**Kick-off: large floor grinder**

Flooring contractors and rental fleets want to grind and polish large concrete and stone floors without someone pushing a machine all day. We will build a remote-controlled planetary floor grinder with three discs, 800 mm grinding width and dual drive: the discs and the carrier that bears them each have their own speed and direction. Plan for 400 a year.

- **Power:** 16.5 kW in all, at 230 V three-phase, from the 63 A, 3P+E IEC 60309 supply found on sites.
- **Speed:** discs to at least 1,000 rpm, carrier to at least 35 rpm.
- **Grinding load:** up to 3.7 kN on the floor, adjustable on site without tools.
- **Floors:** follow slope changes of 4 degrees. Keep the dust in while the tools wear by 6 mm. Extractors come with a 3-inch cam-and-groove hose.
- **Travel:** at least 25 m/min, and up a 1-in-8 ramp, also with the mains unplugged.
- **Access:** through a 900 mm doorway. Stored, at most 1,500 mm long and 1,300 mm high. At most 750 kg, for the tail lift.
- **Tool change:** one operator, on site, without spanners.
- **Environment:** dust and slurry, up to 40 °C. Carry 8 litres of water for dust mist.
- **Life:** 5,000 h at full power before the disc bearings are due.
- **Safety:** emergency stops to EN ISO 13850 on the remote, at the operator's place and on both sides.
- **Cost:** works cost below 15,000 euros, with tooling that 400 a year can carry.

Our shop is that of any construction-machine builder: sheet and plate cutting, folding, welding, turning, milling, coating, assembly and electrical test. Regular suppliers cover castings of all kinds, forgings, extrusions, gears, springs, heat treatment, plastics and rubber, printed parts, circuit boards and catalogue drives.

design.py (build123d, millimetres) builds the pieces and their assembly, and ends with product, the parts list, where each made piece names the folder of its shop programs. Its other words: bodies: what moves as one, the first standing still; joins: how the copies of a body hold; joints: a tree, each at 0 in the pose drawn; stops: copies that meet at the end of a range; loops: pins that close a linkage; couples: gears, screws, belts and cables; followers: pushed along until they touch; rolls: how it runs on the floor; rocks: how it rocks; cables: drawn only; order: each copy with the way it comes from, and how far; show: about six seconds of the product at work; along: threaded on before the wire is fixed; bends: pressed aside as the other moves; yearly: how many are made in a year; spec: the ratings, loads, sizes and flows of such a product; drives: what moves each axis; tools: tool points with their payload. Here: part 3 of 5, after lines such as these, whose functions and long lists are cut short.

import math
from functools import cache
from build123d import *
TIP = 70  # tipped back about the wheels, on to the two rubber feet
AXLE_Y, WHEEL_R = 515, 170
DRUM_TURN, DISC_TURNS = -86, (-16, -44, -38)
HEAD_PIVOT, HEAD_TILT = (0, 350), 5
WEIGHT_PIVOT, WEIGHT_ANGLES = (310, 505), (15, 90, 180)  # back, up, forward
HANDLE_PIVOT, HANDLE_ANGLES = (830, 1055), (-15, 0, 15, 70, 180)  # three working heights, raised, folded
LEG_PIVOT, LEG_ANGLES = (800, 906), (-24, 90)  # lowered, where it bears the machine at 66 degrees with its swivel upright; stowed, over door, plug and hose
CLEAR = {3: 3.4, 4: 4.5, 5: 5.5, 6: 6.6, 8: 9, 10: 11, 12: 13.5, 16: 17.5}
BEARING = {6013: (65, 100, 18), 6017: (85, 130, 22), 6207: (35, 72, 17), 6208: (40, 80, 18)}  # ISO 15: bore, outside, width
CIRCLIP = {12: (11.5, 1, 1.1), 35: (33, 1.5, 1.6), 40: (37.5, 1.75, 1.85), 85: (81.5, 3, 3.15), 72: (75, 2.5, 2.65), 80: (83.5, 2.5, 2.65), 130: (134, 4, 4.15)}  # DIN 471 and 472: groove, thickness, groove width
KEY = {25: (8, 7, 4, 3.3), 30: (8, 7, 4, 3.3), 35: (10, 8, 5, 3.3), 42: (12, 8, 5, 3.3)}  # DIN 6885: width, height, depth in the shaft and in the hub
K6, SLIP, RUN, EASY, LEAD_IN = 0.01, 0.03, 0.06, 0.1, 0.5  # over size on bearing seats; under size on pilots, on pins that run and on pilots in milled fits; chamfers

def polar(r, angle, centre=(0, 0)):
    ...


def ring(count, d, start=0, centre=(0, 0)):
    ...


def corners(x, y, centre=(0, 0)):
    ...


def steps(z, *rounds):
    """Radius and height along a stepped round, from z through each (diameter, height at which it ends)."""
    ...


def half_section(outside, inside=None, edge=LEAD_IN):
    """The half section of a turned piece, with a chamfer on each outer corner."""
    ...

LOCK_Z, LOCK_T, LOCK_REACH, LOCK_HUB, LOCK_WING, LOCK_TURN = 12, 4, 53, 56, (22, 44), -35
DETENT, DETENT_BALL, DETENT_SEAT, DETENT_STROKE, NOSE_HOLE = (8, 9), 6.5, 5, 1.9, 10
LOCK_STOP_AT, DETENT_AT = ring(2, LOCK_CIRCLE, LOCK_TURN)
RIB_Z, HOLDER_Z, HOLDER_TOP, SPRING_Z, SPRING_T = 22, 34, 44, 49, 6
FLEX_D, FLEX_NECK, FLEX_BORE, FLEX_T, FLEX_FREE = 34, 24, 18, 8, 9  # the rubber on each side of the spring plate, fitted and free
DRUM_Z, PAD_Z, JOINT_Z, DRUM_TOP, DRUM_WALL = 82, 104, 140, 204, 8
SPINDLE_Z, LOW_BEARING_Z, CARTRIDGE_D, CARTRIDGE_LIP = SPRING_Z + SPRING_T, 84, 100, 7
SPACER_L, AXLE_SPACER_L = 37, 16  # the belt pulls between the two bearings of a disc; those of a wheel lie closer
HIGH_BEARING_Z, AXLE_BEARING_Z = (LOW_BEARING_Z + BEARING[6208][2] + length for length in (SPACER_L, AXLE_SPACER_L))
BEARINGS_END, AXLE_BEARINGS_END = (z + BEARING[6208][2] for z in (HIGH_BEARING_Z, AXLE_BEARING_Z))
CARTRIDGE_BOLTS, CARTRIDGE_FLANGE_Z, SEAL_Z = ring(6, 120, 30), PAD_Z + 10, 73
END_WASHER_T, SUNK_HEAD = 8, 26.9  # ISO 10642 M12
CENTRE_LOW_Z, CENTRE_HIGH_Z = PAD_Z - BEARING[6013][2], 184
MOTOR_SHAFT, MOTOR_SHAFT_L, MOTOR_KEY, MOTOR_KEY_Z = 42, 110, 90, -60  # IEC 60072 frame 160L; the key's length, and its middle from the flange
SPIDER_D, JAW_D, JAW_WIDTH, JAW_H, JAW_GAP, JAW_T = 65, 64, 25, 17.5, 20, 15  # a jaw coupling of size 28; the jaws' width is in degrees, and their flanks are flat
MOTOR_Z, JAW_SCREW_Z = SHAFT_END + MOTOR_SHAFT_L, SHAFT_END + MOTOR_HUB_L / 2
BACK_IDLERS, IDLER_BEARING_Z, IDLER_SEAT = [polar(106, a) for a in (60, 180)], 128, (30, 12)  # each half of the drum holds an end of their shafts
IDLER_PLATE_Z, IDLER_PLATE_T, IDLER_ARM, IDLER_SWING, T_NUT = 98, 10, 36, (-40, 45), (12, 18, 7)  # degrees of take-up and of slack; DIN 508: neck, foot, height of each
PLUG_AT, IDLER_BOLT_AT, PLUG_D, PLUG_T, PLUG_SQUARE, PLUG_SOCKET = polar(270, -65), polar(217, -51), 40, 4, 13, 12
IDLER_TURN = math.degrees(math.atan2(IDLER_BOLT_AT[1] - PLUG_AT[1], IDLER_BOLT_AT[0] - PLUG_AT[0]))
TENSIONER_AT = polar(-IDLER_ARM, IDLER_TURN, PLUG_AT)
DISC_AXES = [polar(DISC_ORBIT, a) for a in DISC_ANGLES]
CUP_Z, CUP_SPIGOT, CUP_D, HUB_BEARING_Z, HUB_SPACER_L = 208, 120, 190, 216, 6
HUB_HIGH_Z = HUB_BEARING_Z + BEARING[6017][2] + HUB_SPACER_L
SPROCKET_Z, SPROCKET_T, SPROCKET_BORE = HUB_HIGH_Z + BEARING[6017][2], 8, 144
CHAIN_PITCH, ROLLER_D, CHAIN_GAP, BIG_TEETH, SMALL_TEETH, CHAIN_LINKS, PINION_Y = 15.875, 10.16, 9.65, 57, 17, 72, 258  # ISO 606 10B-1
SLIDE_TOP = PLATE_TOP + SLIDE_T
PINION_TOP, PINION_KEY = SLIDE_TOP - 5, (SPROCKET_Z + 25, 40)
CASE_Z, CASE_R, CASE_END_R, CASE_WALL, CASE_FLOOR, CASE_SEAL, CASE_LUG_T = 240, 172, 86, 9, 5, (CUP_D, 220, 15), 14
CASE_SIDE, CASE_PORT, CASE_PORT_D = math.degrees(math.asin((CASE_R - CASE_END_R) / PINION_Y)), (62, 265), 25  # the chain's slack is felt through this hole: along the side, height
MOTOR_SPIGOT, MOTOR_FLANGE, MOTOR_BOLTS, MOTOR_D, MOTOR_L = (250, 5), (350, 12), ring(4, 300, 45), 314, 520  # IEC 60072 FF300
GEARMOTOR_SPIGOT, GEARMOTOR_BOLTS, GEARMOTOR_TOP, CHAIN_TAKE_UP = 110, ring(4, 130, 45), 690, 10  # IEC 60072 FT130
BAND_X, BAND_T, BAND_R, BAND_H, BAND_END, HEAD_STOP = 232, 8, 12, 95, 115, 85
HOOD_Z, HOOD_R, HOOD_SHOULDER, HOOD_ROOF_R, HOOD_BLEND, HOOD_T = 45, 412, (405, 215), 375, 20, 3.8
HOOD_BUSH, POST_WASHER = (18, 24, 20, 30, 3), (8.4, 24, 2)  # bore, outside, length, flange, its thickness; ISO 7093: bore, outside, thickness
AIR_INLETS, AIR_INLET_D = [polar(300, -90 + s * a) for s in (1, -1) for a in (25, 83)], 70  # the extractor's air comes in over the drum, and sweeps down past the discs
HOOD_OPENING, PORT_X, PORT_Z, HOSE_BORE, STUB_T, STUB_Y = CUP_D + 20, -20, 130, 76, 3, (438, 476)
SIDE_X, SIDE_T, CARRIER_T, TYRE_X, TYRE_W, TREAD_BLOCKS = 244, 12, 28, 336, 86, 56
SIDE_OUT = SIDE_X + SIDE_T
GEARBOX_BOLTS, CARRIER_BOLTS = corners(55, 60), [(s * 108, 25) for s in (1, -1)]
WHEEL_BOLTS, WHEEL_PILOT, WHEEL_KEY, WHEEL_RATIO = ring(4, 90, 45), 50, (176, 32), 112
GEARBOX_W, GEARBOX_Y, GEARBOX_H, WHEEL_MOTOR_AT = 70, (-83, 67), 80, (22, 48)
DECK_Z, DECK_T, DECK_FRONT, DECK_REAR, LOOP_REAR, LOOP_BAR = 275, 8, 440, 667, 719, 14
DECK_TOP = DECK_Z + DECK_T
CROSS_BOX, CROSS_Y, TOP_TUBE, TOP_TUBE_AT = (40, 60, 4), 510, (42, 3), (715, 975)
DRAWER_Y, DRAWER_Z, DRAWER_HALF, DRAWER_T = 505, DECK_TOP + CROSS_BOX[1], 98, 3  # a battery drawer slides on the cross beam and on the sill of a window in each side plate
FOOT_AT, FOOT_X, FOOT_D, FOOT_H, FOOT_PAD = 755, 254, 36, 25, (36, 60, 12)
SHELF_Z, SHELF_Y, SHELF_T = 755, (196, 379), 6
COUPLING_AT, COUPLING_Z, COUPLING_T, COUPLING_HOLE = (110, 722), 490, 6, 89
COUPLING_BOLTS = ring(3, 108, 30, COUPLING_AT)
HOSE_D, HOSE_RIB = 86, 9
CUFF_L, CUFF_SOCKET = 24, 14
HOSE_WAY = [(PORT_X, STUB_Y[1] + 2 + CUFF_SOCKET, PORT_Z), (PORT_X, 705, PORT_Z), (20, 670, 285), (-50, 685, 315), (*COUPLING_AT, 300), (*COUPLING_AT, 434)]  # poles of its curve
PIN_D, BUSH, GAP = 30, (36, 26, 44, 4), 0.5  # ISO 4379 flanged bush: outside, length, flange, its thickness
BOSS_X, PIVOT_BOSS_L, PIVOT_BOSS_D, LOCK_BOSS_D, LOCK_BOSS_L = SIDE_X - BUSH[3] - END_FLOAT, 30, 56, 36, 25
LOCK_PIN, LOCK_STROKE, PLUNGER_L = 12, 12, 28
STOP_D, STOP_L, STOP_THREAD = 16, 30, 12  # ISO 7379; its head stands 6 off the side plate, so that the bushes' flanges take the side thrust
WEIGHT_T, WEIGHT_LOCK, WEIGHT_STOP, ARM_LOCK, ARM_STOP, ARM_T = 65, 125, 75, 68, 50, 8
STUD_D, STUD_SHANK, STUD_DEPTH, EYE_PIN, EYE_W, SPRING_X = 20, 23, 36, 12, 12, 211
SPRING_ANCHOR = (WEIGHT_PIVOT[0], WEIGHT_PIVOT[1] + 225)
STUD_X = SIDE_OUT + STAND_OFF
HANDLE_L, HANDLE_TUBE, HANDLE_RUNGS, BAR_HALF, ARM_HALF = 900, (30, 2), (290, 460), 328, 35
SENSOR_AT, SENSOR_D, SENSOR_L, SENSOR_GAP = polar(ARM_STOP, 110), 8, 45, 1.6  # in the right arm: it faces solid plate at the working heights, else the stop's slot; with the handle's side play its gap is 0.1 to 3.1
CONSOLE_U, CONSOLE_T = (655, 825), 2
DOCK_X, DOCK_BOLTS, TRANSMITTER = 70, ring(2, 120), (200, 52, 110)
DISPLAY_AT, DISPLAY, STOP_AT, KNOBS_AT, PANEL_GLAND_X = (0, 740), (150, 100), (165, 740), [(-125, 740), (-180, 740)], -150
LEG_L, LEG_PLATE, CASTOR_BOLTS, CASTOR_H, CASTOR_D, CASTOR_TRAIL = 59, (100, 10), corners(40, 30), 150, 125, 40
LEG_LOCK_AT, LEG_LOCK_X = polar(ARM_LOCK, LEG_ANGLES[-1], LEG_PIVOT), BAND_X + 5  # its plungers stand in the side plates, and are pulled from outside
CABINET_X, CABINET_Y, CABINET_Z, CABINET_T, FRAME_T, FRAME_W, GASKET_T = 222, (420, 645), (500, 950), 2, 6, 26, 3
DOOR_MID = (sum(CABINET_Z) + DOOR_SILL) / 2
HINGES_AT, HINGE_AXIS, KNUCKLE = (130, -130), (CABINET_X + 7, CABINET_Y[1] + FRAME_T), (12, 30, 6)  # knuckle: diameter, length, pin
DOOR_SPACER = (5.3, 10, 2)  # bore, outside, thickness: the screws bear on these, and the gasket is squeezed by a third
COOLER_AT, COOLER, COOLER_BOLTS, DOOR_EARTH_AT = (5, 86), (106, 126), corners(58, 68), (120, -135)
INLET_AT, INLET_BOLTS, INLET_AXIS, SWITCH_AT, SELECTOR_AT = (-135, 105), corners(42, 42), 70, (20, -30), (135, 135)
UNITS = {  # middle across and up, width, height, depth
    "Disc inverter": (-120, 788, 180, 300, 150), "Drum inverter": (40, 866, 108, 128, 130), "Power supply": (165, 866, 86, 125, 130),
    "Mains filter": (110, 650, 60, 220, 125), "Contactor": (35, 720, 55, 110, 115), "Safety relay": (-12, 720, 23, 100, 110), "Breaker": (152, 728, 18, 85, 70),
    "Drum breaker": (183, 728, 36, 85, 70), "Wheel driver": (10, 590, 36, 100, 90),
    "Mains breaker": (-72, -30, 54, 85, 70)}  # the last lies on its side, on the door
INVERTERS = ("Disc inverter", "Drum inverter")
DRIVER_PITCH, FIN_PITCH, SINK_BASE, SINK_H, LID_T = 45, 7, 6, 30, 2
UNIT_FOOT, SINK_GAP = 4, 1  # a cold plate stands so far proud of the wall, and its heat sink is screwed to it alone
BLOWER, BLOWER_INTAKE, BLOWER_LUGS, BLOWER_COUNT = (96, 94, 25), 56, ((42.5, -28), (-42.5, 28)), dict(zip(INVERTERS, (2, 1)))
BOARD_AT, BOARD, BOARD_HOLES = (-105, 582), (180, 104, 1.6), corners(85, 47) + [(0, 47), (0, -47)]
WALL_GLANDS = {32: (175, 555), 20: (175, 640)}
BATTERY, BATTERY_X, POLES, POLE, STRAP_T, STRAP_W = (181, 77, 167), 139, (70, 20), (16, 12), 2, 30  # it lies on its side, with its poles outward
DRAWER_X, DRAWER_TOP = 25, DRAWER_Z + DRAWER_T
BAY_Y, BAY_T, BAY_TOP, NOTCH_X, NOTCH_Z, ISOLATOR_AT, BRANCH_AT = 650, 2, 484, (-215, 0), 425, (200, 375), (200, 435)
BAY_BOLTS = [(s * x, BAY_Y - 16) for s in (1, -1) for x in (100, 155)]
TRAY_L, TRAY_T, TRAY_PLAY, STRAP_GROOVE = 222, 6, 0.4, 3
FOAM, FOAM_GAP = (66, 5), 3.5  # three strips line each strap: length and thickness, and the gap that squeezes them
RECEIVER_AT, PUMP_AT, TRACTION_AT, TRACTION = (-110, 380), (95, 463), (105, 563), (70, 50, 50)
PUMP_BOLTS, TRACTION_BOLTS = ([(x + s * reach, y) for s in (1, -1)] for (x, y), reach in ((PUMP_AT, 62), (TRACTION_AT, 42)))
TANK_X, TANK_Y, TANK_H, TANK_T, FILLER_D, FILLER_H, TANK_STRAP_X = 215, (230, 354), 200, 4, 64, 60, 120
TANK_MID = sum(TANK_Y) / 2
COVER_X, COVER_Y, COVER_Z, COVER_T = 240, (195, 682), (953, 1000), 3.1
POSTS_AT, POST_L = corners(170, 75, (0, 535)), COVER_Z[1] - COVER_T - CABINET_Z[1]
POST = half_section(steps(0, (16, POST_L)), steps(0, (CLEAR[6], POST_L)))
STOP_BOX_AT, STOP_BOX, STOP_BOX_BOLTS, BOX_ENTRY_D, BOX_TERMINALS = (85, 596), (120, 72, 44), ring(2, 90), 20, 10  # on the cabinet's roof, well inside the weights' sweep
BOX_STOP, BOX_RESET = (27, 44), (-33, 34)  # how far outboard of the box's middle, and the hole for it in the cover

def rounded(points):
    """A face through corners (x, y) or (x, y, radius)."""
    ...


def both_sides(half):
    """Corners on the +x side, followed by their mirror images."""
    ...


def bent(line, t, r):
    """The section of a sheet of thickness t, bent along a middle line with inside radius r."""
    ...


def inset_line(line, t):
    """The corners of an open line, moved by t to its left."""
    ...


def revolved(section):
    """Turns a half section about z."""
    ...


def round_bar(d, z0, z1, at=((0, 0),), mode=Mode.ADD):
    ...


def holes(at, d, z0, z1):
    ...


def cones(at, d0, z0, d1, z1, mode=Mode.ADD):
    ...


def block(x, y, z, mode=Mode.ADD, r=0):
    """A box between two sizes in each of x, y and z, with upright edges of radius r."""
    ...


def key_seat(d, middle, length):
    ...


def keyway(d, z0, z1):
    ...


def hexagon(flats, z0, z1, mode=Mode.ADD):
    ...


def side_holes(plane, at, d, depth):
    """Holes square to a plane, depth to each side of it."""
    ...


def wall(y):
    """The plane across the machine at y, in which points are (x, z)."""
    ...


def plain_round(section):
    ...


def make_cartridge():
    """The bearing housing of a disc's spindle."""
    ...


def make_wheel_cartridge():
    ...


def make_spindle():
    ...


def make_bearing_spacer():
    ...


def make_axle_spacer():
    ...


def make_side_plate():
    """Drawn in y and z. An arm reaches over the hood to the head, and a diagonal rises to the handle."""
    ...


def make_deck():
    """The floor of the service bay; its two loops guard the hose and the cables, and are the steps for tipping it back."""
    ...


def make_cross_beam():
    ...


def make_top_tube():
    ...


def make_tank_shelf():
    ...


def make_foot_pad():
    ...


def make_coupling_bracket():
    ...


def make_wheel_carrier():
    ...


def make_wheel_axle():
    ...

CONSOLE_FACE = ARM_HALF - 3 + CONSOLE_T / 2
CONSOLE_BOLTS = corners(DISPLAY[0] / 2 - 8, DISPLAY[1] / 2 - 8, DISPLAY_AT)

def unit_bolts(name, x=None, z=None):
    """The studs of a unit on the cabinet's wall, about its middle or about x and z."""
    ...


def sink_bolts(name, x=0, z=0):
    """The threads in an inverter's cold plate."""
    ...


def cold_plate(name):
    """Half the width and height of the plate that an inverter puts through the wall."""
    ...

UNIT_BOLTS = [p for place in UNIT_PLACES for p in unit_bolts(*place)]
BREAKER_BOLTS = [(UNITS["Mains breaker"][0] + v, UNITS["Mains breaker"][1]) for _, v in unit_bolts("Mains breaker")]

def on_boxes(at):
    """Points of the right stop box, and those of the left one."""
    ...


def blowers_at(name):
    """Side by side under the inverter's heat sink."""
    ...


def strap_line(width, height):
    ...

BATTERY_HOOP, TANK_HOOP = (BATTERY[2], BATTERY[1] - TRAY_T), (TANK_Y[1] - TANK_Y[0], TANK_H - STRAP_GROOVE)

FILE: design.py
def strap_holes(width):
    return [(0, s * (width / 2 + 16)) for s in (1, -1)]


def strap(width, height):
    with BuildPart() as piece:
        extrude(Plane.YZ * bent(strap_line(width, height), STRAP_T, STRAP_T), STRAP_W / 2, both=True)
        holes(strap_holes(width), CLEAR[6], 0, STRAP_T)
    return piece.part


def make_battery_strap():
    return strap(*BATTERY_HOOP)


def make_tank_strap():
    return strap(*TANK_HOOP)


BAY_LINE = [(BAY_Y - 28, DECK_TOP + BAY_T / 2), (BAY_Y + BAY_T / 2, DECK_TOP + BAY_T / 2), (BAY_Y + BAY_T / 2, BAY_TOP)]

RECEIVER_BOLTS = [(RECEIVER_AT[0] + s * 45, RECEIVER_AT[1]) for s in (1, -1)]


def make_bay_panel():
    """It carries isolator, branch breaker and receiver, and stays on when a battery is changed; notches pass the hose, and the cables of wheels, panel and receiver."""
    with BuildPart() as panel:
        extrude(Plane.YZ * bent(BAY_LINE, BAY_T, BAY_T), SIDE_X - 4, both=True)
        block((-75, 75), (BAY_Y - 30, BAY_Y + 5), (DECK_Z, DECK_TOP + 70), Mode.SUBTRACT)
        block(NOTCH_X, (BAY_Y - 1, BAY_Y + 5), (NOTCH_Z, BAY_TOP), Mode.SUBTRACT)
        holes(BAY_BOLTS, CLEAR[6], DECK_TOP, DECK_TOP + BAY_T)
        side_holes(wall(BAY_Y), RECEIVER_BOLTS, CLEAR[5], 5)
        side_holes(wall(BAY_Y), [ISOLATOR_AT, BRANCH_AT], 22.3, 5)
    return panel.part


def tank_body(inset=0):
    half = (TANK_Y[1] - TANK_Y[0]) / 2
    with BuildPart() as body:
        block((inset - TANK_X, TANK_X - inset), (inset - half, half - inset), (inset, TANK_H - inset))
        fillet(body.edges(), 18 - inset)
        for x in (TANK_STRAP_X, -TANK_STRAP_X):
            groove_line = both_sides([(STRAP_W / 2 + 12, TANK_H + STRAP_GROOVE), (STRAP_W / 2 + 0.1, TANK_H - STRAP_GROOVE)])
            extrude(Pos(x, 0, 0) * (Plane.XZ * rounded(inset_line(groove_line, inset))), half, both=True, mode=Mode.SUBTRACT)
        neck = inset_line([(FILLER_D / 2 + 16, TANK_H - 6), (FILLER_D / 2, TANK_H + 10), (FILLER_D / 2, TANK_H + FILLER_H), (0, TANK_H + FILLER_H)], inset)
        revolved([(0, neck[0][1]), *neck])
    return body.part


def make_tank():
    """Nine litres of water for the mist; the straps press on foam in its two grooves."""
    with BuildPart() as tank:
        add(tank_body())
        add(tank_body(TANK_T), mode=Mode.SUBTRACT)
        holes([(0, 0)], FILLER_D - 2 * TANK_T - 6, TANK_H, TANK_H + FILLER_H)
        holes([(TANK_X - 40, 0)], 20, TANK_H - 10, TANK_H)
    return tank.part


def cover_body(inset=0, bottom=COVER_Z[0]):
    def outline(out, z):
        return Pos(0, 0, z) * rounded([(*p, 30 + out) for p in both_sides([(COVER_X + out, COVER_Y[0] - out), (COVER_X + out, COVER_Y[1] + out)])])
    shoulder = COVER_Z[1] - 14
    line = [(4 * (COVER_Z[0] - bottom) / (shoulder - COVER_Z[0]), bottom), (-4, shoulder), (-18, COVER_Z[1]), (-30, COVER_Z[1])]
    foot, *upper, _ = inset_line(line, inset)
    with BuildPart() as body:
        loft([outline(foot[0], bottom), *(outline(*point) for point in upper)], ruled=True)
        fillet([edge for edge in body.edges() if edge.bounding_box().size.Z < 0.01 and edge.center().Z > COVER_Z[0]], 12 - inset)
    return body.part


def make_top_cover():
    """Its rim ends above the cabinet's door, which comes off without it."""
    with BuildPart() as cover:
        add(cover_body())
        add(cover_body(COVER_T, COVER_Z[0] - 1), mode=Mode.SUBTRACT)
        holes(POSTS_AT, CLEAR[6], COVER_Z[1] - 10, COVER_Z[1])
        holes([(0, TANK_MID)], FILLER_D + 16, COVER_Z[1] - 10, COVER_Z[1])
        for u, d in (BOX_STOP, BOX_RESET):
            holes(on_boxes([(u, 0)]), d, COVER_Z[1] - 10, COVER_Z[1])
    return cover.part


def make_cover_post():
    return plain_round(POST)


# ================================================================ bought parts
HEADS = {3: (5.5, 2.5), 5: (8.5, 4), 6: (10, 5), 8: (13, 6), 10: (16, 8), 12: (18, 10), 16: (24, 14)}  # ISO 4762: head, key


def shank(d, length):
    return [(0, -length), (d / 2 - 0.6, -length), (d / 2, 0.6 - length), (d / 2, 0)]


@cache
def cap_screw(d, length):
    head, key_size = HEADS[d]
    with BuildPart() as screw:
        revolved([*shank(d, length), (head / 2, 0), (head / 2, 0.9 * d), (0.45 * head, d), (0, d)])
        hexagon(key_size, 0.45 * d, d, Mode.SUBTRACT)
    return screw.part


@cache
def button_screw(d, length):
    head, high, key_size = {3: (5.7, 1.65, 2), 5: (9.5, 2.75, 3), 6: (10.5, 3.3, 4), 8: (14, 4.4, 5)}[d]
    with BuildPart() as screw:
        revolved([*shank(d, length), (head / 2, 0), (head / 2, 0.15 * high), (0.38 * head, 0.7 * high), (0.24 * head, high), (0, high)])
        hexagon(key_size, 0.4 * high, high, Mode.SUBTRACT)
    return screw.part


def sunk_screw(d, length):
    """The top of its head lies on z = 0."""
    with BuildPart() as screw:
        revolved([*shank(d, length)[:-1], (d / 2, (d - SUNK_HEAD) / 2), (SUNK_HEAD / 2, 0), (0, 0)])
        hexagon(8, -4.5, 0, Mode.SUBTRACT)
    return screw.part


@cache
def hex_bolt(d, length):
    flats, high = {8: (13, 5.3), 10: (16, 6.4), 12: (18, 7.5), 16: (24, 10)}[d]
    with BuildPart() as bolt:
        revolved([*shank(d, length), (0, 0)])
        hexagon(flats, 0, high)
    return bolt.part


def lock_nut(d):
    flats, body, high = {6: (10, 5.2, 7)}[d]
    with BuildPart() as nut:
        hexagon(flats, 0, body)
        cones([(0, 0)], flats - 1, body, flats - 3, high)
        holes([(0, 0)], d, 0, high)
    return nut.part


def raceway(r, width):
    return [(r, width / 2 - 4), (r - 2, width / 2), (r, width / 2 + 4)]


def bearing_inner(number):
    bore, outside, width = BEARING[number]
    r, land = bore / 2, (bore + 0.32 * (outside - bore)) / 2
    return plain_round([(r + 0.8, 0), (land, 0), *raceway(land, width), (land, width), (r + 0.8, width), (r, width - 0.8), (r, 0.8)])


def bearing_outer(number):
    """The outer ring with the balls and both seals."""
    bore, outside, width = BEARING[number]
    inner, land, r = (bore + 0.32 * (outside - bore)) / 2 + 0.03, (outside - 0.28 * (outside - bore)) / 2, outside / 2
    return plain_round([(inner, 0.5), (land, 0.5), (land, 0), (r - 0.8, 0), (r, 0.8), (r, width - 0.8), (r - 0.8, width), (land, width), (land, width - 0.5), (inner, width - 0.5), *raceway(inner, width)[::-1]])


def circlip(d):
    bottom, t, _ = CIRCLIP[d]
    free = bottom + math.copysign(d / 9 + 4, d - bottom)
    with BuildPart() as clip:
        revolve(Rot(0, 0, 10) * (Plane.XZ * rounded(steps(0, (free, t)) + steps(0, (bottom, t))[::-1])), Axis.Z, 340)
    return clip.part


def shaft_seal(bore, outside, width):
    """DIN 3760, its lip on the shaft."""
    r, big = bore / 2, outside / 2
    return plain_round([(r, 0), (big - 0.5, 0), (big, 0.5), (big, width), (big - 3, width), (big - 3, 3), (r + 3, 3), (r + 2.5, width - 1), (r, width - 2)])


def washer(bore, d, t):
    return plain_round(steps(0, (d, t)) + steps(0, (bore, t))[::-1])


def parallel_key(d, length):
    """As it lies in a shaft along z."""
    width, height, depth, _ = KEY[d]
    with BuildPart() as key:
        with BuildSketch(Plane.YZ.offset(d / 2 - depth)):
            SlotOverall(length, width, rotation=90)
        extrude(amount=height)
    return key.part


def threaded_fitting(d, length, flats, head, bore, nose=0):
    """A screwed fitting with its thread along -z, a hexagon and a round nose."""
    with BuildPart() as fitting:
        revolved([*shank(d, length), (0, 0)])
        hexagon(flats, 0, head)
        if nose:
            cones([(0, 0)], flats - 1, head, max(flats * 0.7, bore + 3), head + nose)
        if bore:
            holes([(0, 0)], bore, -length, head + nose)
    return fitting.part


def panel_part(*rounds):
    """A part with an M22 neck that goes through a panel under z = 0: its rounds from there, as (diameter, height)."""
    return plain_round(half_section(steps(-30, (16, -12), (22, 0), *rounds)))


def thin_nut(d, flats, high=5):
    with BuildPart() as nut:
        hexagon(flats, 0, high)
        holes([(0, 0)], d, 0, high)
    return nut.part


def switch_handle():
    with BuildPart() as handle:
        round_bar(60, 0, 8)
        block((-8, 8), (-28, 28), (8, 28), r=5)
        holes([(0, 0)], 16 - 2 * K6, 0, 6)
    return handle.part


def motor_fins(count, r0, r1, z0, z1, skip):
    with BuildSketch(Plane.XY.offset(z0), mode=Mode.PRIVATE) as fins:
        with Locations(*[Rot(0, 0, a) * Pos((r0 + r1) / 2, 0) for k in range(count) if not skip(a := 360 * k / count)]):
            Rectangle(r1 - r0, 4)
    extrude(fins.sketch, z1 - z0)


def main_motor_stator():
    """Flange, finned frame, fan cowl, terminal box and lifting eye, from the flange's face"""
    cowl = MOTOR_L - 110
    with BuildPart() as motor:
        revolved(half_section(steps(-MOTOR_SPIGOT[1], (MOTOR_SPIGOT[0] - EASY, 0), (MOTOR_FLANGE[0], MOTOR_FLANGE[1]), (220, 90), (264, cowl)), edge=1))
        revolved([(0, cowl), (MOTOR_D / 2, cowl), (MOTOR_D / 2, MOTOR_L, 30), (0, MOTOR_L)])
        motor_fins(48, 130, MOTOR_D / 2 - 2, 95, cowl - 5, lambda a: abs(a % 90 - 45) < 10 or min(a, 360 - a) < 20)
        block((120, 236), (-62, 62), (165, 315), r=14)
        with Locations(wall(62)), Locations((178, WALL_GLANDS[32][1] - MOTOR_Z)):
            Cylinder(20, 50)
        with Locations(Plane((0, 0, MOTOR_L + 22), z_dir=(1, 0, 0))):
            Torus(22, 6)
        for d in (110, 150, 190, 230):
            revolve(Plane.XZ * rounded(corners(5, 2, (d / 2, MOTOR_L))), Axis.Z, mode=Mode.SUBTRACT)
        holes(MOTOR_BOLTS, CLEAR[16] + 1, 0, MOTOR_FLANGE[1])
        revolve(Plane.XZ * rounded([(0, -10), *steps(-10, (45.1, 75), (151, 365), (45.1, 420), (240, 485)), (0, 485)]), Axis.Z, mode=Mode.SUBTRACT)
    return motor.part


def main_motor_rotor():
    with BuildPart() as rotor:
        revolved(half_section(steps(-MOTOR_SHAFT_L, (MOTOR_SHAFT + 2 * K6, 0), (45, 80), (150, 360), (45, 435), (225, 475)), edge=1))
        key_seat(MOTOR_SHAFT, MOTOR_KEY_Z, MOTOR_KEY)
    return rotor.part


def set_screw(d, length):
    with BuildPart() as screw:
        revolved([*shank(d, length), (0, 0)])
        hexagon(d / 2, -d / 2, 0, Mode.SUBTRACT)
    return screw.part


def jaw_spider():
    with BuildPart() as spider:
        revolved(steps(0, (36, (JAW_GAP - JAW_T) / 2), (SPIDER_D, (JAW_GAP + JAW_T) / 2), (36, JAW_GAP - 0.3)) + steps(0, (30, JAW_GAP - 0.3))[::-1])
        jaw = Plane.XZ * rounded(steps(0, (SPIDER_D + 1, JAW_GAP)) + steps(0, (MOTOR_SHAFT - 1, JAW_GAP))[::-1])
        for angle in range(0, 360, 45):
            revolve(Rot(0, 0, angle - JAW_WIDTH / 2) * jaw, Axis.Z, JAW_WIDTH, mode=Mode.SUBTRACT)
    return spider.part


def t_nut():
    """Its foot lies on z = 0, and its neck in a slot along y."""
    neck, foot, high = T_NUT
    with BuildPart() as nut:
        block((-foot / 2, foot / 2), (-foot / 2, foot / 2), (0, high))
        block((0.15 - neck / 2, neck / 2 - 0.15), (-foot / 2, foot / 2), (-high, 0))
        holes([(0, 0)], 10, -high, high)
    return nut.part


def o_ring(bore, cord):
    with BuildPart() as seal:
        Torus((bore + cord) / 2, cord / 2)
    return seal.part


def flex_bush():
    """Drawn at its free thickness; its neck lies under z = 0."""
    neck = 0.2 - SPRING_T / 2
    return plain_round(steps(neck, (FLEX_NECK + 0.4, 0), (FLEX_D, FLEX_FREE)) + steps(neck, (FLEX_BORE - 0.4, FLEX_FREE))[::-1])


def detent_body():
    d, length = DETENT
    return plain_round([(DETENT_BALL / 2 + 0.05, 0), (d / 2 + K6, 0), (d / 2 + K6, length - 0.5), (d / 2 - 0.5, length), (0, length), (0, length - 1), (DETENT_BALL / 2 + 0.05, length - 1)])


def ball(d):
    with BuildPart() as piece:
        Sphere(d / 2)
    return piece.part


def hood_bush():
    bore, outside, length, flange, t = HOOD_BUSH
    return plain_round(half_section(steps(-length, (outside + 8 * K6, 0), (flange, t)), steps(-length, (bore, t))))


def air_inlet():
    """Its flange lies on z = 0."""
    bore = AIR_INLET_D - 6
    with BuildPart() as inlet:
        revolved(half_section(steps(-HOOD_T - 2, (AIR_INLET_D + 0.8, 0), (AIR_INLET_D + 10, 3)), steps(-HOOD_T - 2, (bore, 3))))
        for x in range(-24, 25, 8):
            half = math.sqrt((bore / 2 + 1.5) ** 2 - x ** 2)
            block((x - 1, x + 1), (-half, half), (-3, 2))
    return inlet.part


def blanking_plug():
    return plain_round(half_section(steps(-CASE_WALL - 1, (CASE_PORT_D + 0.8, -0.3), (CASE_PORT_D + 8, 3))))


def gearmotor_case():
    """Planetary gearbox and finned motor on one axis"""
    with BuildPart() as motor:
        revolved(half_section(steps(SLIDE_TOP - 3, (GEARMOTOR_SPIGOT, SLIDE_TOP), (160, SLIDE_TOP + 20), (140, 420), (158, 435), (140, 620)), edge=1))
        revolved([(0, 620), (80, 620), (80, GEARMOTOR_TOP, 16), (0, GEARMOTOR_TOP)])
        motor_fins(30, 68, 82, 440, 615, lambda a: min(a, 360 - a) < 30)
        block((60, 128), (-42, 42), (505, 600), r=10)
        round_bar(24, 600, 612, [(106, 0)])
        holes(GEARMOTOR_BOLTS, 8, SLIDE_TOP, SLIDE_TOP + 16)
        revolve(Plane.XZ * rounded([(0, 290), *steps(290, (32.1, 345), (101, 400), (24.1, 455), (81, 600), (24.1, 630)), (0, 630)]), Axis.Z, mode=Mode.SUBTRACT)
    return motor.part


def gearmotor_output():
    with BuildPart() as output:
        revolved(half_section(steps(SPROCKET_Z + 1, (25 - SLIP, PINION_TOP), (32, 346), (100, 380))))
        holes([(0, 0)], 8, SPROCKET_Z, SPROCKET_Z + 20)
        key_seat(25, *PINION_KEY)
    return output.part


def gearmotor_rotor():
    return plain_round(half_section(steps(381, (24, 456), (80, 599), (24, 628))))


def wheel_gearbox():
    """z runs inboard from the side plate; a split case with ribs and screw pockets."""
    with BuildPart() as case:
        block(GEARBOX_Y, (-GEARBOX_H + 6, GEARBOX_H - 6), (0, GEARBOX_W), r=16)
        for z in ((0, 8), (24, 30), (31, 37), (GEARBOX_W - 10, GEARBOX_W)):
            block((GEARBOX_Y[0] - 2, GEARBOX_Y[1] + 2), (-GEARBOX_H + 3, GEARBOX_H - 3), z, r=18)
        for u in (-52, -8, 40):
            block((u - 4, u + 4), (-GEARBOX_H, GEARBOX_H), (0, GEARBOX_W))
        block((WHEEL_MOTOR_AT[0] - 39, WHEEL_MOTOR_AT[0] + 39), (WHEEL_MOTOR_AT[1] - 39, WHEEL_MOTOR_AT[1] + 39), (GEARBOX_W - 14, GEARBOX_W + 4), r=5)
        for u in (-70, -30, 18, 54):
            for s in (1, -1):
                block((u - 6, u + 6), sorted((s * (GEARBOX_H - 11), s * GEARBOX_H)), (GEARBOX_W - 16, GEARBOX_W - 4), Mode.SUBTRACT)
        holes(GEARBOX_BOLTS, 10, 0, 22)
        holes([(0, 0)], 46.1, 0, 26.9)
        holes([(0, 0)], 91, 26.9, 49.1)
        holes([WHEEL_MOTOR_AT], 14.1, 26, GEARBOX_W + 4)
    return case.part


def wheel_gearbox_output():
    with BuildPart() as output:
        revolved(half_section(steps(0, (46, 27), (90, 49)), steps(0, (30, 49))))
        keyway(30, 0, 49)
    return output.part


def freewheel_pin():
    """A cranked lever with a ball at its end."""
    knee, reach = 20, 16
    with BuildPart() as pin:
        revolved([(0, 0), (6, 0), (6, 8), (2.5, 10), (2.5, knee + 2), (0, knee + 2)])
        with Locations(Plane((0, 0, knee), z_dir=(-1, 0, 1.5))):
            Cylinder(1.5, reach, align=(Align.CENTER, Align.CENTER, Align.MIN))
            with Locations((0, 0, reach)):
                Sphere(3.5)
    return pin.part


def wheel_motor_stator():
    """A 60 mm brushless motor with its brake, its plug, and a cover over its leads."""
    with BuildPart() as motor:
        extrude(Pos(0, 0, 15) * motor_square(), 92, (0, 0, 1))
        block((-10, 10), (-44, -28), (85, 106), r=3)
        block((-40, -28), (-12, 12), (21, 58), r=3)
        revolve(Plane.XZ * rounded([(0, 0), *steps(0, (14.1, 20), (31, 90), (14.1, 100)), (0, 100)]), Axis.Z, mode=Mode.SUBTRACT)
    return motor.part


def motor_square():
    return rounded(both_sides([(23, -30), (30, -23), (30, 23), (23, 30)]))


def wheel_motor_flange():
    with BuildPart() as flange:
        block((-39, 39), (-39, 39), (0, 15), r=5)
        round_bar(8.5, 15, 20, corners(33, 33))
        holes(corners(33, 33), 4, 17, 20)
        holes([(0, 0)], 14.1, 0, 15)
    return flange.part


def wheel_motor_cap():
    with BuildPart() as cap:
        extrude(Pos(0, 0, 107) * motor_square(), 8, (0, 0, 1))
        holes(corners(22, 22), 8, 111, 115)
        round_bar(7, 111, 115, corners(22, 22))
    return cap.part


def wheel_motor_rotor():
    return plain_round(half_section(steps(-46, (14, 21), (30, 89), (14, 98))))


def rating_plate():
    with BuildPart() as plate:
        block((-17, 17), (30, 32), (25, 82))
    return plate.part


def tyre():
    """Filled with foam; five ribs of blocks, whose cuts run in a zigzag."""
    half, tread = TYRE_W / 2, WHEEL_R
    with BuildPart() as piece:
        revolved([(82, -half + 10), (90, -half + 10), (108, -half, 30), (tread - 24, -half, 40), (tread - 3, -half + 9, 8), (tread, -12, 120), (tread, 12, 120), (tread - 3, half - 9, 8), (tread - 24, half, 40), (108, half, 30), (90, half - 10), (82, half - 10)])
        for z in (-23, -8, 8, 23):
            revolve(Plane.XZ * rounded(corners(5, 1.5, (tread, z))), Axis.Z, mode=Mode.SUBTRACT)
        with PolarLocations(0, TREAD_BLOCKS):
            with Locations(*[Pos(tread - 1, 0, s * 36) * Rot(s * 15, 0, 0) for s in (1, -1)]):
                Box(16, 4, 25, mode=Mode.SUBTRACT)
            with Locations((tread, 0, 0)):
                Box(7, 3, 16, mode=Mode.SUBTRACT)
        with PolarLocations(0, TREAD_BLOCKS, 180 / TREAD_BLOCKS):
            with Locations(*[Pos(tread, 0, s * 15.5) * Rot(-s * 20, 0, 0) for s in (1, -1)]):
                Box(7, 3, 16, mode=Mode.SUBTRACT)
    return piece.part


def wheel_rim():
    """z points outward from the tyre's middle."""
    half, disc = TYRE_W / 2 - 10, SIDE_OUT + CARRIER_T + CARTRIDGE_FLANGE_Z - SPINDLE_Z - TYRE_X
    with BuildPart() as rim:
        revolved([(WHEEL_PILOT / 2, disc), (77, disc), (78, -half - 3), (90, -half - 3), (90, -half), (82, -half), (82, half), (90, half), (90, half + 3), (77, half + 3),
                  (74, disc + 12), (66, disc + 6), (WHEEL_PILOT / 2, disc + 6)])
        holes(WHEEL_BOLTS, CLEAR[10], disc, disc + 6)
    return rim.part


def flanged_bush():
    outside, length, flange, t = BUSH
    return plain_round(half_section(steps(-length, (outside + 4 * K6, 0), (flange, t)), steps(-length, (PIN_D, t))))


def stop_screw():
    with BuildPart() as screw:
        revolved([*shank(STOP_THREAD, 18), *steps(0, (STOP_D, STOP_L), (24, STOP_L + 11)), (0, STOP_L + 11)])
        hexagon(8, STOP_L + 5, STOP_L + 11, Mode.SUBTRACT)
    return screw.part


def plunger_body():
    return threaded_fitting(20, PLUNGER_L, 22, 12, LOCK_PIN + RUN)


def plunger_pin():
    tip, r = -PLUNGER_L - LOCK_STROKE, LOCK_PIN / 2
    return plain_round([(0, tip), (r - 1, tip), (r, tip + 1), (r, 12), (9, 12), (9, 22), (16, 26, 2), (16, 35, 4), (0, 37)])


def castor_top():
    with BuildPart() as top:
        block((-52, 52), (-42, 42), (0, 4), r=8)
        round_bar(66, 4, 14)
        round_bar(16, 14, 22)
        holes(CASTOR_BOLTS, CLEAR[8], 0, 4)
    return top.part


def castor_fork():
    axle = (CASTOR_TRAIL, CASTOR_H - CASTOR_D / 2)
    with BuildPart() as fork:
        round_bar(70, 14.1, 28)
        for x in (-26, 22):
            extrude(Plane.YZ.offset(x) * rounded([(-22, 20), (24, 20), (axle[0] + 20, axle[1] + 14, 12), (axle[0] - 14, axle[1] + 14, 12)]), 4, (1, 0, 0))
        with Locations(Plane.YZ), Locations(axle):
            Cylinder(6, 58)
        holes([(0, 0)], 16.1, 14, 22.1)
    return fork.part


def castor_wheel():
    return plain_round([(6.05, -21.8), (14, -21.8), (16, -12), (46, -12), (48, -20), (CASTOR_D / 2, -20, 8), (CASTOR_D / 2, 20, 8), (48, 20), (46, 12), (16, 12), (14, 21.8), (6.05, 21.8)])


def rubber_foot():
    return plain_round([*shank(8, 10), (FOOT_D / 2, 0), (FOOT_D / 2 - 3, FOOT_H, 4), (0, FOOT_H)])


def rubber_mount():
    length = SIDE_X - CABINET_X
    with BuildPart() as mount:
        round_bar(30, 0, length)
        holes([(0, 0)], 6, 0, 9.5)
        holes([(0, 0)], 6, length - 9.5, length)
    return mount.part


def hand_grip():
    d = HANDLE_TUBE[0]
    return plain_round([(0.485 * d, -92), (d / 2 + 8, -92), (d / 2 + 8, -86), (d / 2 + 3, -83), (d / 2 + 4, 5, 4), (0, 5), (0, 0), (0.485 * d, 0)])


def dust_hose():
    way = Edge.make_bezier(*HOSE_WAY)
    count = 2 * round(way.length / HOSE_RIB)
    cuff = CUFF_SOCKET
    frames = [Plane(Vector(HOSE_WAY[0]) - Vector(0, cuff, 0), (1, 0, 0), (0, 1, 0))]
    for k in range(count + 1):
        along = way % (k / count)
        frames.append(Plane(way @ (k / count), (Vector(1, 0, 0) - along * along.X).normalized(), along))
    frames.append(Plane(Vector(HOSE_WAY[-1]) + Vector(0, 0, cuff), (1, 0, 0), (0, 0, 1)))
    ribs = [HOSE_D / 2 if k % 2 == 0 and 0 < k < count + 2 else HOSE_BORE / 2 + 2 for k in range(count + 3)]
    outside, inside = ([Edge.make_circle(r, frame) for r, frame in zip(radii, frames)] for radii in (ribs, [HOSE_BORE / 2] * len(frames)))
    skin = [Face.make_surface_from_curves(*pair) for rings in (outside, inside) for pair in zip(rings, rings[1:])]
    with BuildPart() as hose:
        add(Solid(Shell(skin + [Face(Wire(outside[k]), [Wire(inside[k])]) for k in (0, -1)])))
    return hose.part


def hose_cuff():
    """The hose ends on z = 0, in the socket above it."""
    return plain_round(steps(-CUFF_L, (HOSE_BORE + 6, -4), (HOSE_D, CUFF_SOCKET)) + steps(-CUFF_L, (HOSE_BORE - 1.6, 0), (HOSE_BORE + 2.4, CUFF_SOCKET))[::-1])


def hose_clamp():
    with BuildPart() as clamp:
        round_bar(HOSE_BORE + 6.8, -6, 6)
        block((HOSE_BORE / 2 + 1, HOSE_BORE / 2 + 13), (-12, 12), (-6, 6), r=3)
        holes([(0, 0)], HOSE_BORE + 5.2, -6, 6)
    return clamp.part


def cam_coupling():
    """The male half of a 3 inch cam-and-groove coupling (EN 14420-7), with a flange and a hose tail."""
    tail = HOSE_WAY[-1][2] + CUFF_SOCKET + 2 - COUPLING_Z - COUPLING_T
    with BuildPart() as coupling:
        revolved([*steps(tail, (HOSE_BORE, -COUPLING_T), (COUPLING_HOLE - 0.4, 0), (124, 6), (91.5, 22), (80, 36), (91.5, 58)), (34, 58), (34, tail)])
        holes([(x - COUPLING_AT[0], y - COUPLING_AT[1]) for x, y in COUPLING_BOLTS], CLEAR[6], 0, 6)
    return coupling.part


def cabinet_unit(name):
    """A cased unit, z out from the wall, with feet for its nuts and a terminal strip at each end."""
    _, _, w, h, depth = UNITS[name]
    with BuildPart() as unit:
        block((-w / 2, w / 2), (-h / 2, h / 2), (0, depth - 25), r=3)
        block((-w / 2, w / 2), (18 - h / 2, h / 2 - 18), (depth - 25, depth), r=3)
        block((-w / 4, w / 4), (0, h / 6), (depth - 2, depth), Mode.SUBTRACT)
        with Locations((0, h / 2 - 9, depth - 25), (0, 9 - h / 2, depth - 25)), GridLocations(12, 1, int((w - 30 * (name in INVERTERS)) // 14), 1):
            Cylinder(3.5, 6, mode=Mode.SUBTRACT)
        if name in INVERTERS:
            for x, y in unit_bolts(name):
                block((x - 8, x + 8), (y - 10, y + 10), (UNIT_FOOT, depth), Mode.SUBTRACT)
            block(*((-half, half) for half in cold_plate(name)), (-CABINET_T - SINK_GAP, 0), r=4)
            holes(sink_bolts(name), 5, -CABINET_T - SINK_GAP, 9)
        else:
            block((-7, 7), (-h / 2 - 14, h / 2 + 14), (0, UNIT_FOOT), r=3)
        holes(unit_bolts(name), CLEAR[5], 0, UNIT_FOOT)
    return unit.part


def hex_spacer():
    with BuildPart() as spacer:
        revolved([*shank(5, 14), (0, 0)])
        hexagon(8, 0, SINK_H - SINK_BASE)
        holes([(0, 0)], 5, SINK_H - SINK_BASE - 10, SINK_H - SINK_BASE)
    return spacer.part


def clinch_stud():
    return plain_round([(0, 0), (2.5, 0), (2.5, 11.4), (1.9, 12), (0, 12)])


def hinge_knuckle():
    """Its tab reaches along -x to the edge that it is welded on."""
    d, length, pin = KNUCKLE
    with BuildPart() as knuckle:
        round_bar(d, 0.1, length)
        block((CABINET_X - HINGE_AXIS[0], 0), (DOOR_SPACER[2], DOOR_SPACER[2] + 3), (0.1, length))
        holes([(0, 0)], pin + 0.2, 0, length)
    return knuckle.part


def hinge_pin():
    _, length, pin = KNUCKLE
    return plain_round(half_section(steps(-length, (pin, length), (10, length + 2))))


def stop_box():
    """Its cable entry goes through the cabinet's roof."""
    w, h, depth = STOP_BOX
    with BuildPart() as box:
        block((-w / 2, w / 2), (-h / 2, h / 2), (0, depth), r=8)
        round_bar(BOX_ENTRY_D - 0.4, -FRAME_T, 0)
        holes([(0, 0)], 14, -FRAME_T, BOX_TERMINALS)
        holes(STOP_BOX_BOLTS, 5, 0, 12)
    return box.part


def transmitter():
    """It stands on z = 0, with its two sticks and its stop button on top."""
    w, d, h = TRANSMITTER
    with BuildPart() as radio:
        block((-w / 2, w / 2), (-d / 2, d / 2), (0, h - 30), r=10)
        round_bar(12, h - 30, h, [(s * 65, 0) for s in (1, -1)])
        revolved(half_section(steps(h - 30, (20, h - 18), (36, h - 6))))
    return radio.part


def transmitter_clip():
    w, d, _ = TRANSMITTER
    with BuildPart() as clip:
        block((-70, 70), (-d / 2 - 3, d / 2 + 3), (0, 55), r=2)
        block((-70, 70), (-d / 2, d / 2), (10, 55), Mode.SUBTRACT)
        holes(DOCK_BOLTS, 5, 0, 10)
    return clip.part


def spring_end(rounds, bore=None):
    """An eye about z, and rounds along x from it."""
    with BuildPart() as end:
        round_bar(24, -EYE_W / 2, EYE_W / 2)
        revolve(Plane.XY * rounded([(x, r) for r, x in [(0, 9), *steps(9, (10, 20), *rounds), (0, rounds[-1][1])]]), Axis.X)
        if bore:
            side_holes(Plane.YZ.offset(rounds[-1][1]), [(0, 0)], *bore)
        holes([(0, 0)], EYE_PIN, -EYE_W, EYE_W)
    return end.part


def blower():
    """Its intake is in z = 0, and it blows toward +y."""
    w, h, t = BLOWER
    with BuildPart() as fan:
        block((-w / 2, w / 2), (-h / 2, h / 2), (-t, 0), r=10)
        holes([(0, 0)], BLOWER_INTAKE, 2 - t, 0)
        block((-37, 37), (0, h / 2), (2 - t, -2), Mode.SUBTRACT)
        round_bar(30, 2 - t, -3)
        holes(BLOWER_LUGS, 5, -12, 0)
    return fan.part


def cabinet_cooler():
    """A flange on z = 0, with a finned block and its fan on each side; no air passes through."""
    x, y = (size / 2 for size in COOLER)
    with BuildPart() as cooler:
        block((-x, x), (-y, y), (-62, 50), r=4)
        block((-x - 13, x + 13), (-y - 13, y + 13), (0, 10), r=6)
        for z in ((38, 50), (-62, -50)):
            holes([(0, 0)], 88, *z)
            round_bar(34, *z)
        with Locations((0, 0, 24), (0, 0, -28)), GridLocations(8, 1, 11, 1):
            Box(4, COOLER[1], 22, mode=Mode.SUBTRACT)
        holes(COOLER_BOLTS, 5, 0, 9)
    return cooler.part


def foam_strip():
    with BuildPart() as strip:
        block((-STRAP_W / 2, STRAP_W / 2), (-FOAM[0] / 2, FOAM[0] / 2), (-FOAM[1], 0))
    return strip.part


def edge_trim():
    """A rubber channel over a sheet's edge, which lies along x."""
    half = (NOTCH_X[1] - NOTCH_X[0]) / 2 - 0.5
    with BuildPart() as trim:
        block((-half, half), (-3, 3), (-8, 2))
        block((-half, half), (-0.4 * BAY_T, 0.4 * BAY_T), (-8, 0), Mode.SUBTRACT)
    return trim.part


def lance_grommet():
    """In the tank's 20 mm hole, its flange on z = 0."""
    return plain_round([(6.7, -TANK_T - 4), (10, -TANK_T - 4), (11.5, -TANK_T - 1), (10.4, -TANK_T - 0.5), (10.4, 0), (15, 0), (15, 3), (6.7, 3)])


def suction_lance():
    return plain_round(steps(10 - TANK_H, (14, 3), (26, 8)) + steps(10 - TANK_H, (6, 8))[::-1])


def mains_inlet():
    """IEC 60309, 63 A, 3P+E, angled: its mouth points along +y, down the door."""
    with BuildPart() as inlet:
        block((-52, 52), (-52, 52), (0, 12), r=8)
        block((-40, 40), (-40, 30), (12, INLET_AXIS), r=10)
        round_bar(70, -30, 0)
        with Locations(wall(0) * Pos(0, INLET_AXIS)):
            with Locations((0, 0, -27)):
                Cylinder(42, 134)
            with Locations((0, 0, -64)):
                Cylinder(36, 60, mode=Mode.SUBTRACT)
            with Locations(*[(x, y, -58) for x, y in ring(4, 36.5)]):
                Cylinder(4, 48)
        holes(INLET_BOLTS, 5, 0, 11)
    return inlet.part


def battery():
    """Its two poles are drawn with their insulating boots"""
    w, d, h = BATTERY
    with BuildPart() as cell:
        block((-w / 2, w / 2), (-d / 2, d / 2), (0, h), r=4)
        fillet(cell.edges().group_by(Axis.Z)[-1], 3)
        round_bar(POLE[0], h, h + POLE[1], [(s * POLES[0], POLES[1]) for s in (1, -1)])
    return cell.part


def traction_contactor():
    """Its two main terminals are at the rear."""
    w, d, h = TRACTION
    with BuildPart() as contactor:
        block((-w / 2 - 13, w / 2 + 13), (-9, 9), (0, UNIT_FOOT), r=4)
        block((-w / 2, w / 2), (-d / 2, d / 2), (0, h), r=6)
        holes([(x - TRACTION_AT[0], 0) for x, _ in TRACTION_BOLTS], CLEAR[5], 0, UNIT_FOOT)
    return contactor.part

def receiver():
    with BuildPart() as radio:
        block((-55, 55), (-35, 35), (0, 24), r=5)
        holes([(x - RECEIVER_AT[0], 0) for x, _ in RECEIVER_BOLTS], 5, 0, 12)
    return radio.part


def mist_pump():
    """It lies along x, with both ports in the front of its head."""
    with BuildPart() as pump:
        block((-70, 70), (-20, 20), (0, 4), r=6)
        block((7, 53), (-20, 20), (4, 50), r=6)
        with Locations(Plane.YZ.offset(-23)), Locations((0, 27)):
            Cylinder(18, 60)
        holes([(x - PUMP_AT[0], 0) for x, _ in PUMP_BOLTS], CLEAR[5], 0, 4)
    return pump.part


def filler_cap():
    return plain_round([(0.49 * FILLER_D, -12), (FILLER_D / 2 + 4, -12), (FILLER_D / 2 + 4, 4, 3), (0, 4), (0, 0), (0.49 * FILLER_D, 0)])


def display():
    with BuildPart() as panel:
        block((-DISPLAY[0] / 2, DISPLAY[0] / 2), (-DISPLAY[1] / 2, DISPLAY[1] / 2), (0, 14), r=8)
        block((-54, 54), (-31, 31), (-25, 0), r=4)
        block((-48, 48), (-28, 28), (13, 14), Mode.SUBTRACT)
        holes([(x - DISPLAY_AT[0], y - DISPLAY_AT[1]) for x, y in CONSOLE_BOLTS], 5, 0, 11)
    return panel.part


# ================================================================ where things lie
WORK = Pos(0, 0, WHEEL_R) * Rot(-TIP, 0, 0) * Pos(0, -AXLE_Y, -WHEEL_R)
FLIP = Rot(180, 0, 0)
SIDES = (1, -1)  # right and left in the front view
DRUM = WORK * Rot(0, 0, DRUM_TURN)
CARTRIDGES = [DRUM * Pos(*at) for at in DISC_AXES]
DISCS = [place * Rot(0, 0, turn - DRUM_TURN) for place, turn in zip(CARTRIDGES, DISC_TURNS)]
TENSIONER = DRUM * Pos(*PLUG_AT) * Rot(0, 0, IDLER_TURN)
IDLERS = [DRUM * Pos(*at) for at in (TENSIONER_AT, *BACK_IDLERS)]
MOTOR = WORK * Pos(0, 0, MOTOR_Z)
PINION = WORK * Pos(0, PINION_Y)
HANDLE = WORK * Pos(0, *HANDLE_PIVOT) * Rot(HANDLE_ANGLES[-1], 0, 0)
LEG = WORK * Pos(0, *LEG_PIVOT) * Rot(LEG_ANGLES[-1], 0, 0)
CASTOR = LEG * Pos(0, LEG_L, 0) * Rot(-90, 0, 0)
CASTOR_AXLE = CASTOR * Pos(0, CASTOR_TRAIL, CASTOR_H - CASTOR_D / 2) * Rot(0, 90, 0)
FRONT_WALL = WORK * Location(wall(CABINET_Y[0]))  # z forward, out of the cabinet
DOOR = WORK * Location(Plane((0, CABINET_Y[1], DOOR_MID), (1, 0, 0), (0, 1, 0)))  # z rearward, y down
DOOR_Z = FRAME_T + DOOR_SPACER[2]


def up(z):
    return Pos(0, 0, z)


def beside(s, x, at, angle=0):
    """A place x from the middle on side s, at (y, z), with z pointing outward and x at the angle."""
    return WORK * Location(Plane((s * x, *at), (0, *polar(1, angle)), (s, 0, 0)))


def pattern(place, at, z, turn=Location()):
    return [place * Pos(x, y, z) * turn for x, y in at]


def inside_wall(x, z):
    return FRONT_WALL * Pos(x, z, -CABINET_T) * Rot(0, 180, 0)


def on_door(at):
    return (at[0], -at[1])


CARRIERS = [WORK * Location(Plane((s * SIDE_OUT, AXLE_Y, WHEEL_R), (0, s, 0), (s, 0, 0))) for s in SIDES]
HUBS = [place * up(CARRIER_T + CARTRIDGE_FLANGE_Z) * FLIP for place in CARRIERS]
TYRES = [place * up(TYRE_X - SIDE_OUT) for place in CARRIERS]
GEARBOXES = [WORK * Location(Plane((s * SIDE_X, AXLE_Y, WHEEL_R), (0, 1, 0), (-s, 0, 0))) for s in SIDES]
WHEEL_MOTORS = [place * Pos(*WHEEL_MOTOR_AT, GEARBOX_W + 4) for place in GEARBOXES]
SPINDLES = CARTRIDGES + HUBS
WEIGHTS = [beside(s, STUD_X, WEIGHT_PIVOT, WEIGHT_ANGLES[0]) for s in SIDES]
STUD_AT = polar(-WEIGHT_STOP, WEIGHT_ANGLES[0], WEIGHT_PIVOT)
SPRING_ANGLE = math.degrees(math.atan2(STUD_AT[1] - SPRING_ANCHOR[1], STUD_AT[0] - SPRING_ANCHOR[0]))
SPRING_BODIES, SPRING_RODS = ([beside(s, SPRING_X, at, SPRING_ANGLE + turn) for s in SIDES] for at, turn in ((SPRING_ANCHOR, 0), (STUD_AT, 180)))
EYE_PINS = [beside(s, x, at) * FLIP for x, at in ((STUD_X, STUD_AT), (SIDE_X, SPRING_ANCHOR)) for s in SIDES]
HALF_TURNS = [Rot(0, 0, 90 - 90 * s) for s in SIDES]
STOP_BOXES = [WORK * Pos(*at, CABINET_Z[1]) * turn for at, turn in zip(on_boxes([(0, 0)]), HALF_TURNS)]
ARM_PIVOTS = [(HEAD_PIVOT, 0), (HANDLE_PIVOT, HANDLE_ANGLES[-1]), (LEG_PIVOT, LEG_ANGLES[-1])]
BOSSES = [beside(s, BOSS_X, at, angle) for at, angle in ARM_PIVOTS for s in SIDES]
PINS = [beside(s, SIDE_OUT, at) for at, _ in ARM_PIVOTS for s in SIDES] + [beside(s, SIDE_X, WEIGHT_PIVOT) * FLIP for s in SIDES]
LOCK_BOSSES = [place * Pos(ARM_LOCK, 0) * FLIP for place in BOSSES[2:4]] + [beside(s, LEG_LOCK_X, LEG_LOCK_AT) for s in SIDES]
PLUNGERS = [place * up(LOCK_BOSS_L) for place in [w * Pos(WEIGHT_LOCK, 0) for w in WEIGHTS] + LOCK_BOSSES]
STOPS = [place * Pos(r, 0, BAND_X - BOSS_X) for place, r in zip(BOSSES, (HEAD_STOP,) * 2 + (-ARM_STOP,) * 4)]
FEET = [Pos(s * FOOT_X, FOOT_AT, FOOT_H) for s in SIDES]
SINKS = [FRONT_WALL * Pos(*UNITS[name][:2], SINK_GAP) * Rot(90, 0, 0) for name in INVERTERS]
STUB = WORK * Pos(PORT_X, STUB_Y[0], PORT_Z) * Rot(-90, 0, 0)
TANK = WORK * Pos(0, TANK_MID, SHELF_Z)
CUFFS = [WORK * Pos(*HOSE_WAY[0]) * Rot(-90, 0, 0) * up(-CUFF_SOCKET), WORK * Pos(*HOSE_WAY[-1]) * FLIP * up(-CUFF_SOCKET)]
PANEL = HANDLE * up(CONSOLE_FACE)
SENSOR = HANDLE * Location(Plane.YZ) * Pos(*SENSOR_AT)  # z to the right, from the middle
SWITCH = DOOR * Pos(*on_door(SWITCH_AT), DOOR_Z) * FLIP  # z into the cabinet
GLANDS = [HANDLE * Location(wall(CONSOLE_U[0] - CONSOLE_T / 2)) * Pos(PANEL_GLAND_X, 0), FRONT_WALL * Pos(*WALL_GLANDS[20]), FRONT_WALL * Pos(*WALL_GLANDS[32])]
BAY = WORK * Location(wall(BAY_Y))
ISOLATOR, BRANCH = (BAY * Pos(*at) for at in (ISOLATOR_AT, BRANCH_AT))  # z into the service bay
LIDS = FRONT_WALL * up(SINK_GAP + SINK_H)
BLOWERS = [LIDS * Pos(*at) for name in INVERTERS for at in blowers_at(name)]
DOCK = HANDLE * Location(wall(CONSOLE_U[0] - CONSOLE_T / 2)) * Pos(DOCK_X, 0)
HINGES = [WORK * Pos(*HINGE_AXIS, DOOR_MID + z) for z in HINGES_AT]
SELECTOR = DOOR * Pos(*on_door(SELECTOR_AT), DOOR_Z + CABINET_T)
DOOR_COOLER = DOOR * Pos(*on_door(COOLER_AT))
DOOR_EARTH = DOOR * Pos(*on_door(DOOR_EARTH_AT), DOOR_Z)
DRAWERS = [WORK * Pos(0, DRAWER_Y) * turn for turn in HALF_TURNS]
BATTERIES = [place * Location(Plane.YZ) * Pos(0, DRAWER_TOP + BATTERY[1] / 2, BATTERY_X - BATTERY[2] / 2) for place in DRAWERS]
BATTERY_STRAPS = [place * Pos(BATTERY_X, 0, DRAWER_TOP + TRAY_T) * Rot(0, 0, 90) for place in DRAWERS]
TANK_STRAPS = [TANK * Pos(s * TANK_STRAP_X, 0) for s in SIDES]
FOAMS = [place * lining for places, (width, height) in ((BATTERY_STRAPS, BATTERY_HOOP), (TANK_STRAPS, TANK_HOOP)) for place in places
         for lining in (up(height + FOAM_GAP), *(Pos(0, s * (width / 2 + FOAM_GAP), height / 2) * Rot(-90 * s, 0, 0) for s in SIDES))]
LANCE_HOLE = TANK * Pos(TANK_X - 40, 0, TANK_H)
DETENT_BALLS = [place * Pos(*DETENT_AT, LOCK_Z + LOCK_T + math.sqrt(DETENT_BALL ** 2 - DETENT_SEAT ** 2) / 2) for place in DISCS]
BOARD_PLACE = inside_wall(*BOARD_AT) * up(8)
UNIT_STUDS = [inside_wall(*at) * up(-CABINET_T) for at in UNIT_BOLTS] + [DOOR * Pos(*on_door(at), DOOR_Z + CABINET_T) * FLIP for at in BREAKER_BOLTS]


def placed(piece, places):
    return [place * piece for place in places]


def each(places, at, z, turn=Location()):
    return [spot for place in places for spot in pattern(place, at, z, turn)]


def stacked(places, *heights):
    return [place * up(z) for place in places for z in heights]


if __name__ == "__main__":
    BEARINGS = {6208: stacked(CARTRIDGES, LOW_BEARING_Z, HIGH_BEARING_Z) + stacked(HUBS, LOW_BEARING_Z, AXLE_BEARING_Z),
                6207: stacked(IDLERS, IDLER_BEARING_Z, IDLER_BEARING_Z + BEARING[6207][2]),
                6013: stacked([DRUM], CENTRE_LOW_Z, CENTRE_HIGH_Z), 6017: stacked([WORK], HUB_BEARING_Z, HUB_HIGH_Z)}
    assembly = Compound(children=[
        *placed(make_side_plate(), [WORK * Location(Plane.YZ.offset(x)) for x in (SIDE_X, -SIDE_OUT)]),  # Side plate
        WORK * up(DECK_Z) * make_deck(),  # Deck-1
        WORK * Pos(0, CROSS_Y, DECK_TOP + CROSS_BOX[1] / 2) * make_cross_beam(),  # Cross beam-1
        WORK * Pos(0, *TOP_TUBE_AT) * Rot(0, 90, 0) * make_top_tube(),  # Top tube-1
        WORK * make_tank_shelf(),  # Tank shelf-1
        WORK * up(COUPLING_Z) * make_coupling_bracket(),  # Coupling bracket-1
        *placed(make_foot_pad(), FEET),  # Foot pad
        *placed(rubber_foot(), [place * FLIP for place in FEET]),  # Rubber foot
        *placed(make_wheel_carrier(), CARRIERS),  # Wheel carrier
        *placed(cap_screw(10, 30), each(CARRIERS, CARRIER_BOLTS, CARRIER_T - 9)),  # Carrier screw
        *placed(cap_screw(10, 50), each(CARRIERS, GEARBOX_BOLTS, CARRIER_T - 9)),  # Gearbox screw
        *placed(make_wheel_axle(), HUBS),  # Wheel axle
        *placed(circlip(40), stacked(HUBS, AXLE_BEARINGS_END)),  # Axle circlip
        *placed(parallel_key(30, WHEEL_KEY[1]), stacked(HUBS, WHEEL_KEY[0])),  # Axle key
        *placed(tyre(), TYRES),  # Tyre
        *placed(wheel_rim(), TYRES),  # Wheel rim
        *placed(hex_bolt(10, 20), each(HUBS, WHEEL_BOLTS, SPINDLE_Z - 6, FLIP)),  # Wheel bolt
        *placed(wheel_gearbox(), GEARBOXES),  # Wheel gearbox
        *placed(wheel_gearbox_output(), [place * turn for place, turn in zip(GEARBOXES, HALF_TURNS)]),  # Wheel gearbox output
        *placed(freewheel_pin(), stacked(GEARBOXES, GEARBOX_W)),  # Freewheel pin
        *placed(wheel_motor_stator(), WHEEL_MOTORS),  # Wheel motor stator
        *placed(wheel_motor_rotor(), WHEEL_MOTORS),  # Wheel motor rotor
        *placed(wheel_motor_flange(), WHEEL_MOTORS),  # Wheel motor flange
        *placed(wheel_motor_cap(), WHEEL_MOTORS),  # Wheel motor cap
        *placed(rating_plate(), WHEEL_MOTORS),  # Wheel motor plate
        *placed(make_cartridge(), CARTRIDGES),  # Cartridge
        *placed(make_wheel_cartridge(), HUBS),  # Wheel cartridge
        *placed(cap_screw(8, 20), each(CARTRIDGES, CARTRIDGE_BOLTS, CARTRIDGE_FLANGE_Z) + each(CARRIERS, CARTRIDGE_BOLTS, CARRIER_T + CARTRIDGE_FLANGE_Z - PAD_Z)),  # Cartridge screw
        *placed(bearing_outer(6208), BEARINGS[6208]),  # Spindle bearing outer
        *placed(bearing_inner(6208), BEARINGS[6208]),  # Spindle bearing inner
        *placed(make_bearing_spacer(), stacked(CARTRIDGES, HIGH_BEARING_Z - SPACER_L)),  # Bearing spacer
        *placed(make_axle_spacer(), stacked(HUBS, AXLE_BEARING_Z - AXLE_SPACER_L)),  # Axle spacer
        *placed(circlip(80), stacked(CARTRIDGES, BEARINGS_END) + stacked(HUBS, AXLE_BEARINGS_END)),  # Cartridge circlip
        *placed(shaft_seal(45, 75, 8), stacked(SPINDLES, SEAL_Z)),  # Spindle seal
        *placed(make_spindle(), DISCS),  # Spindle
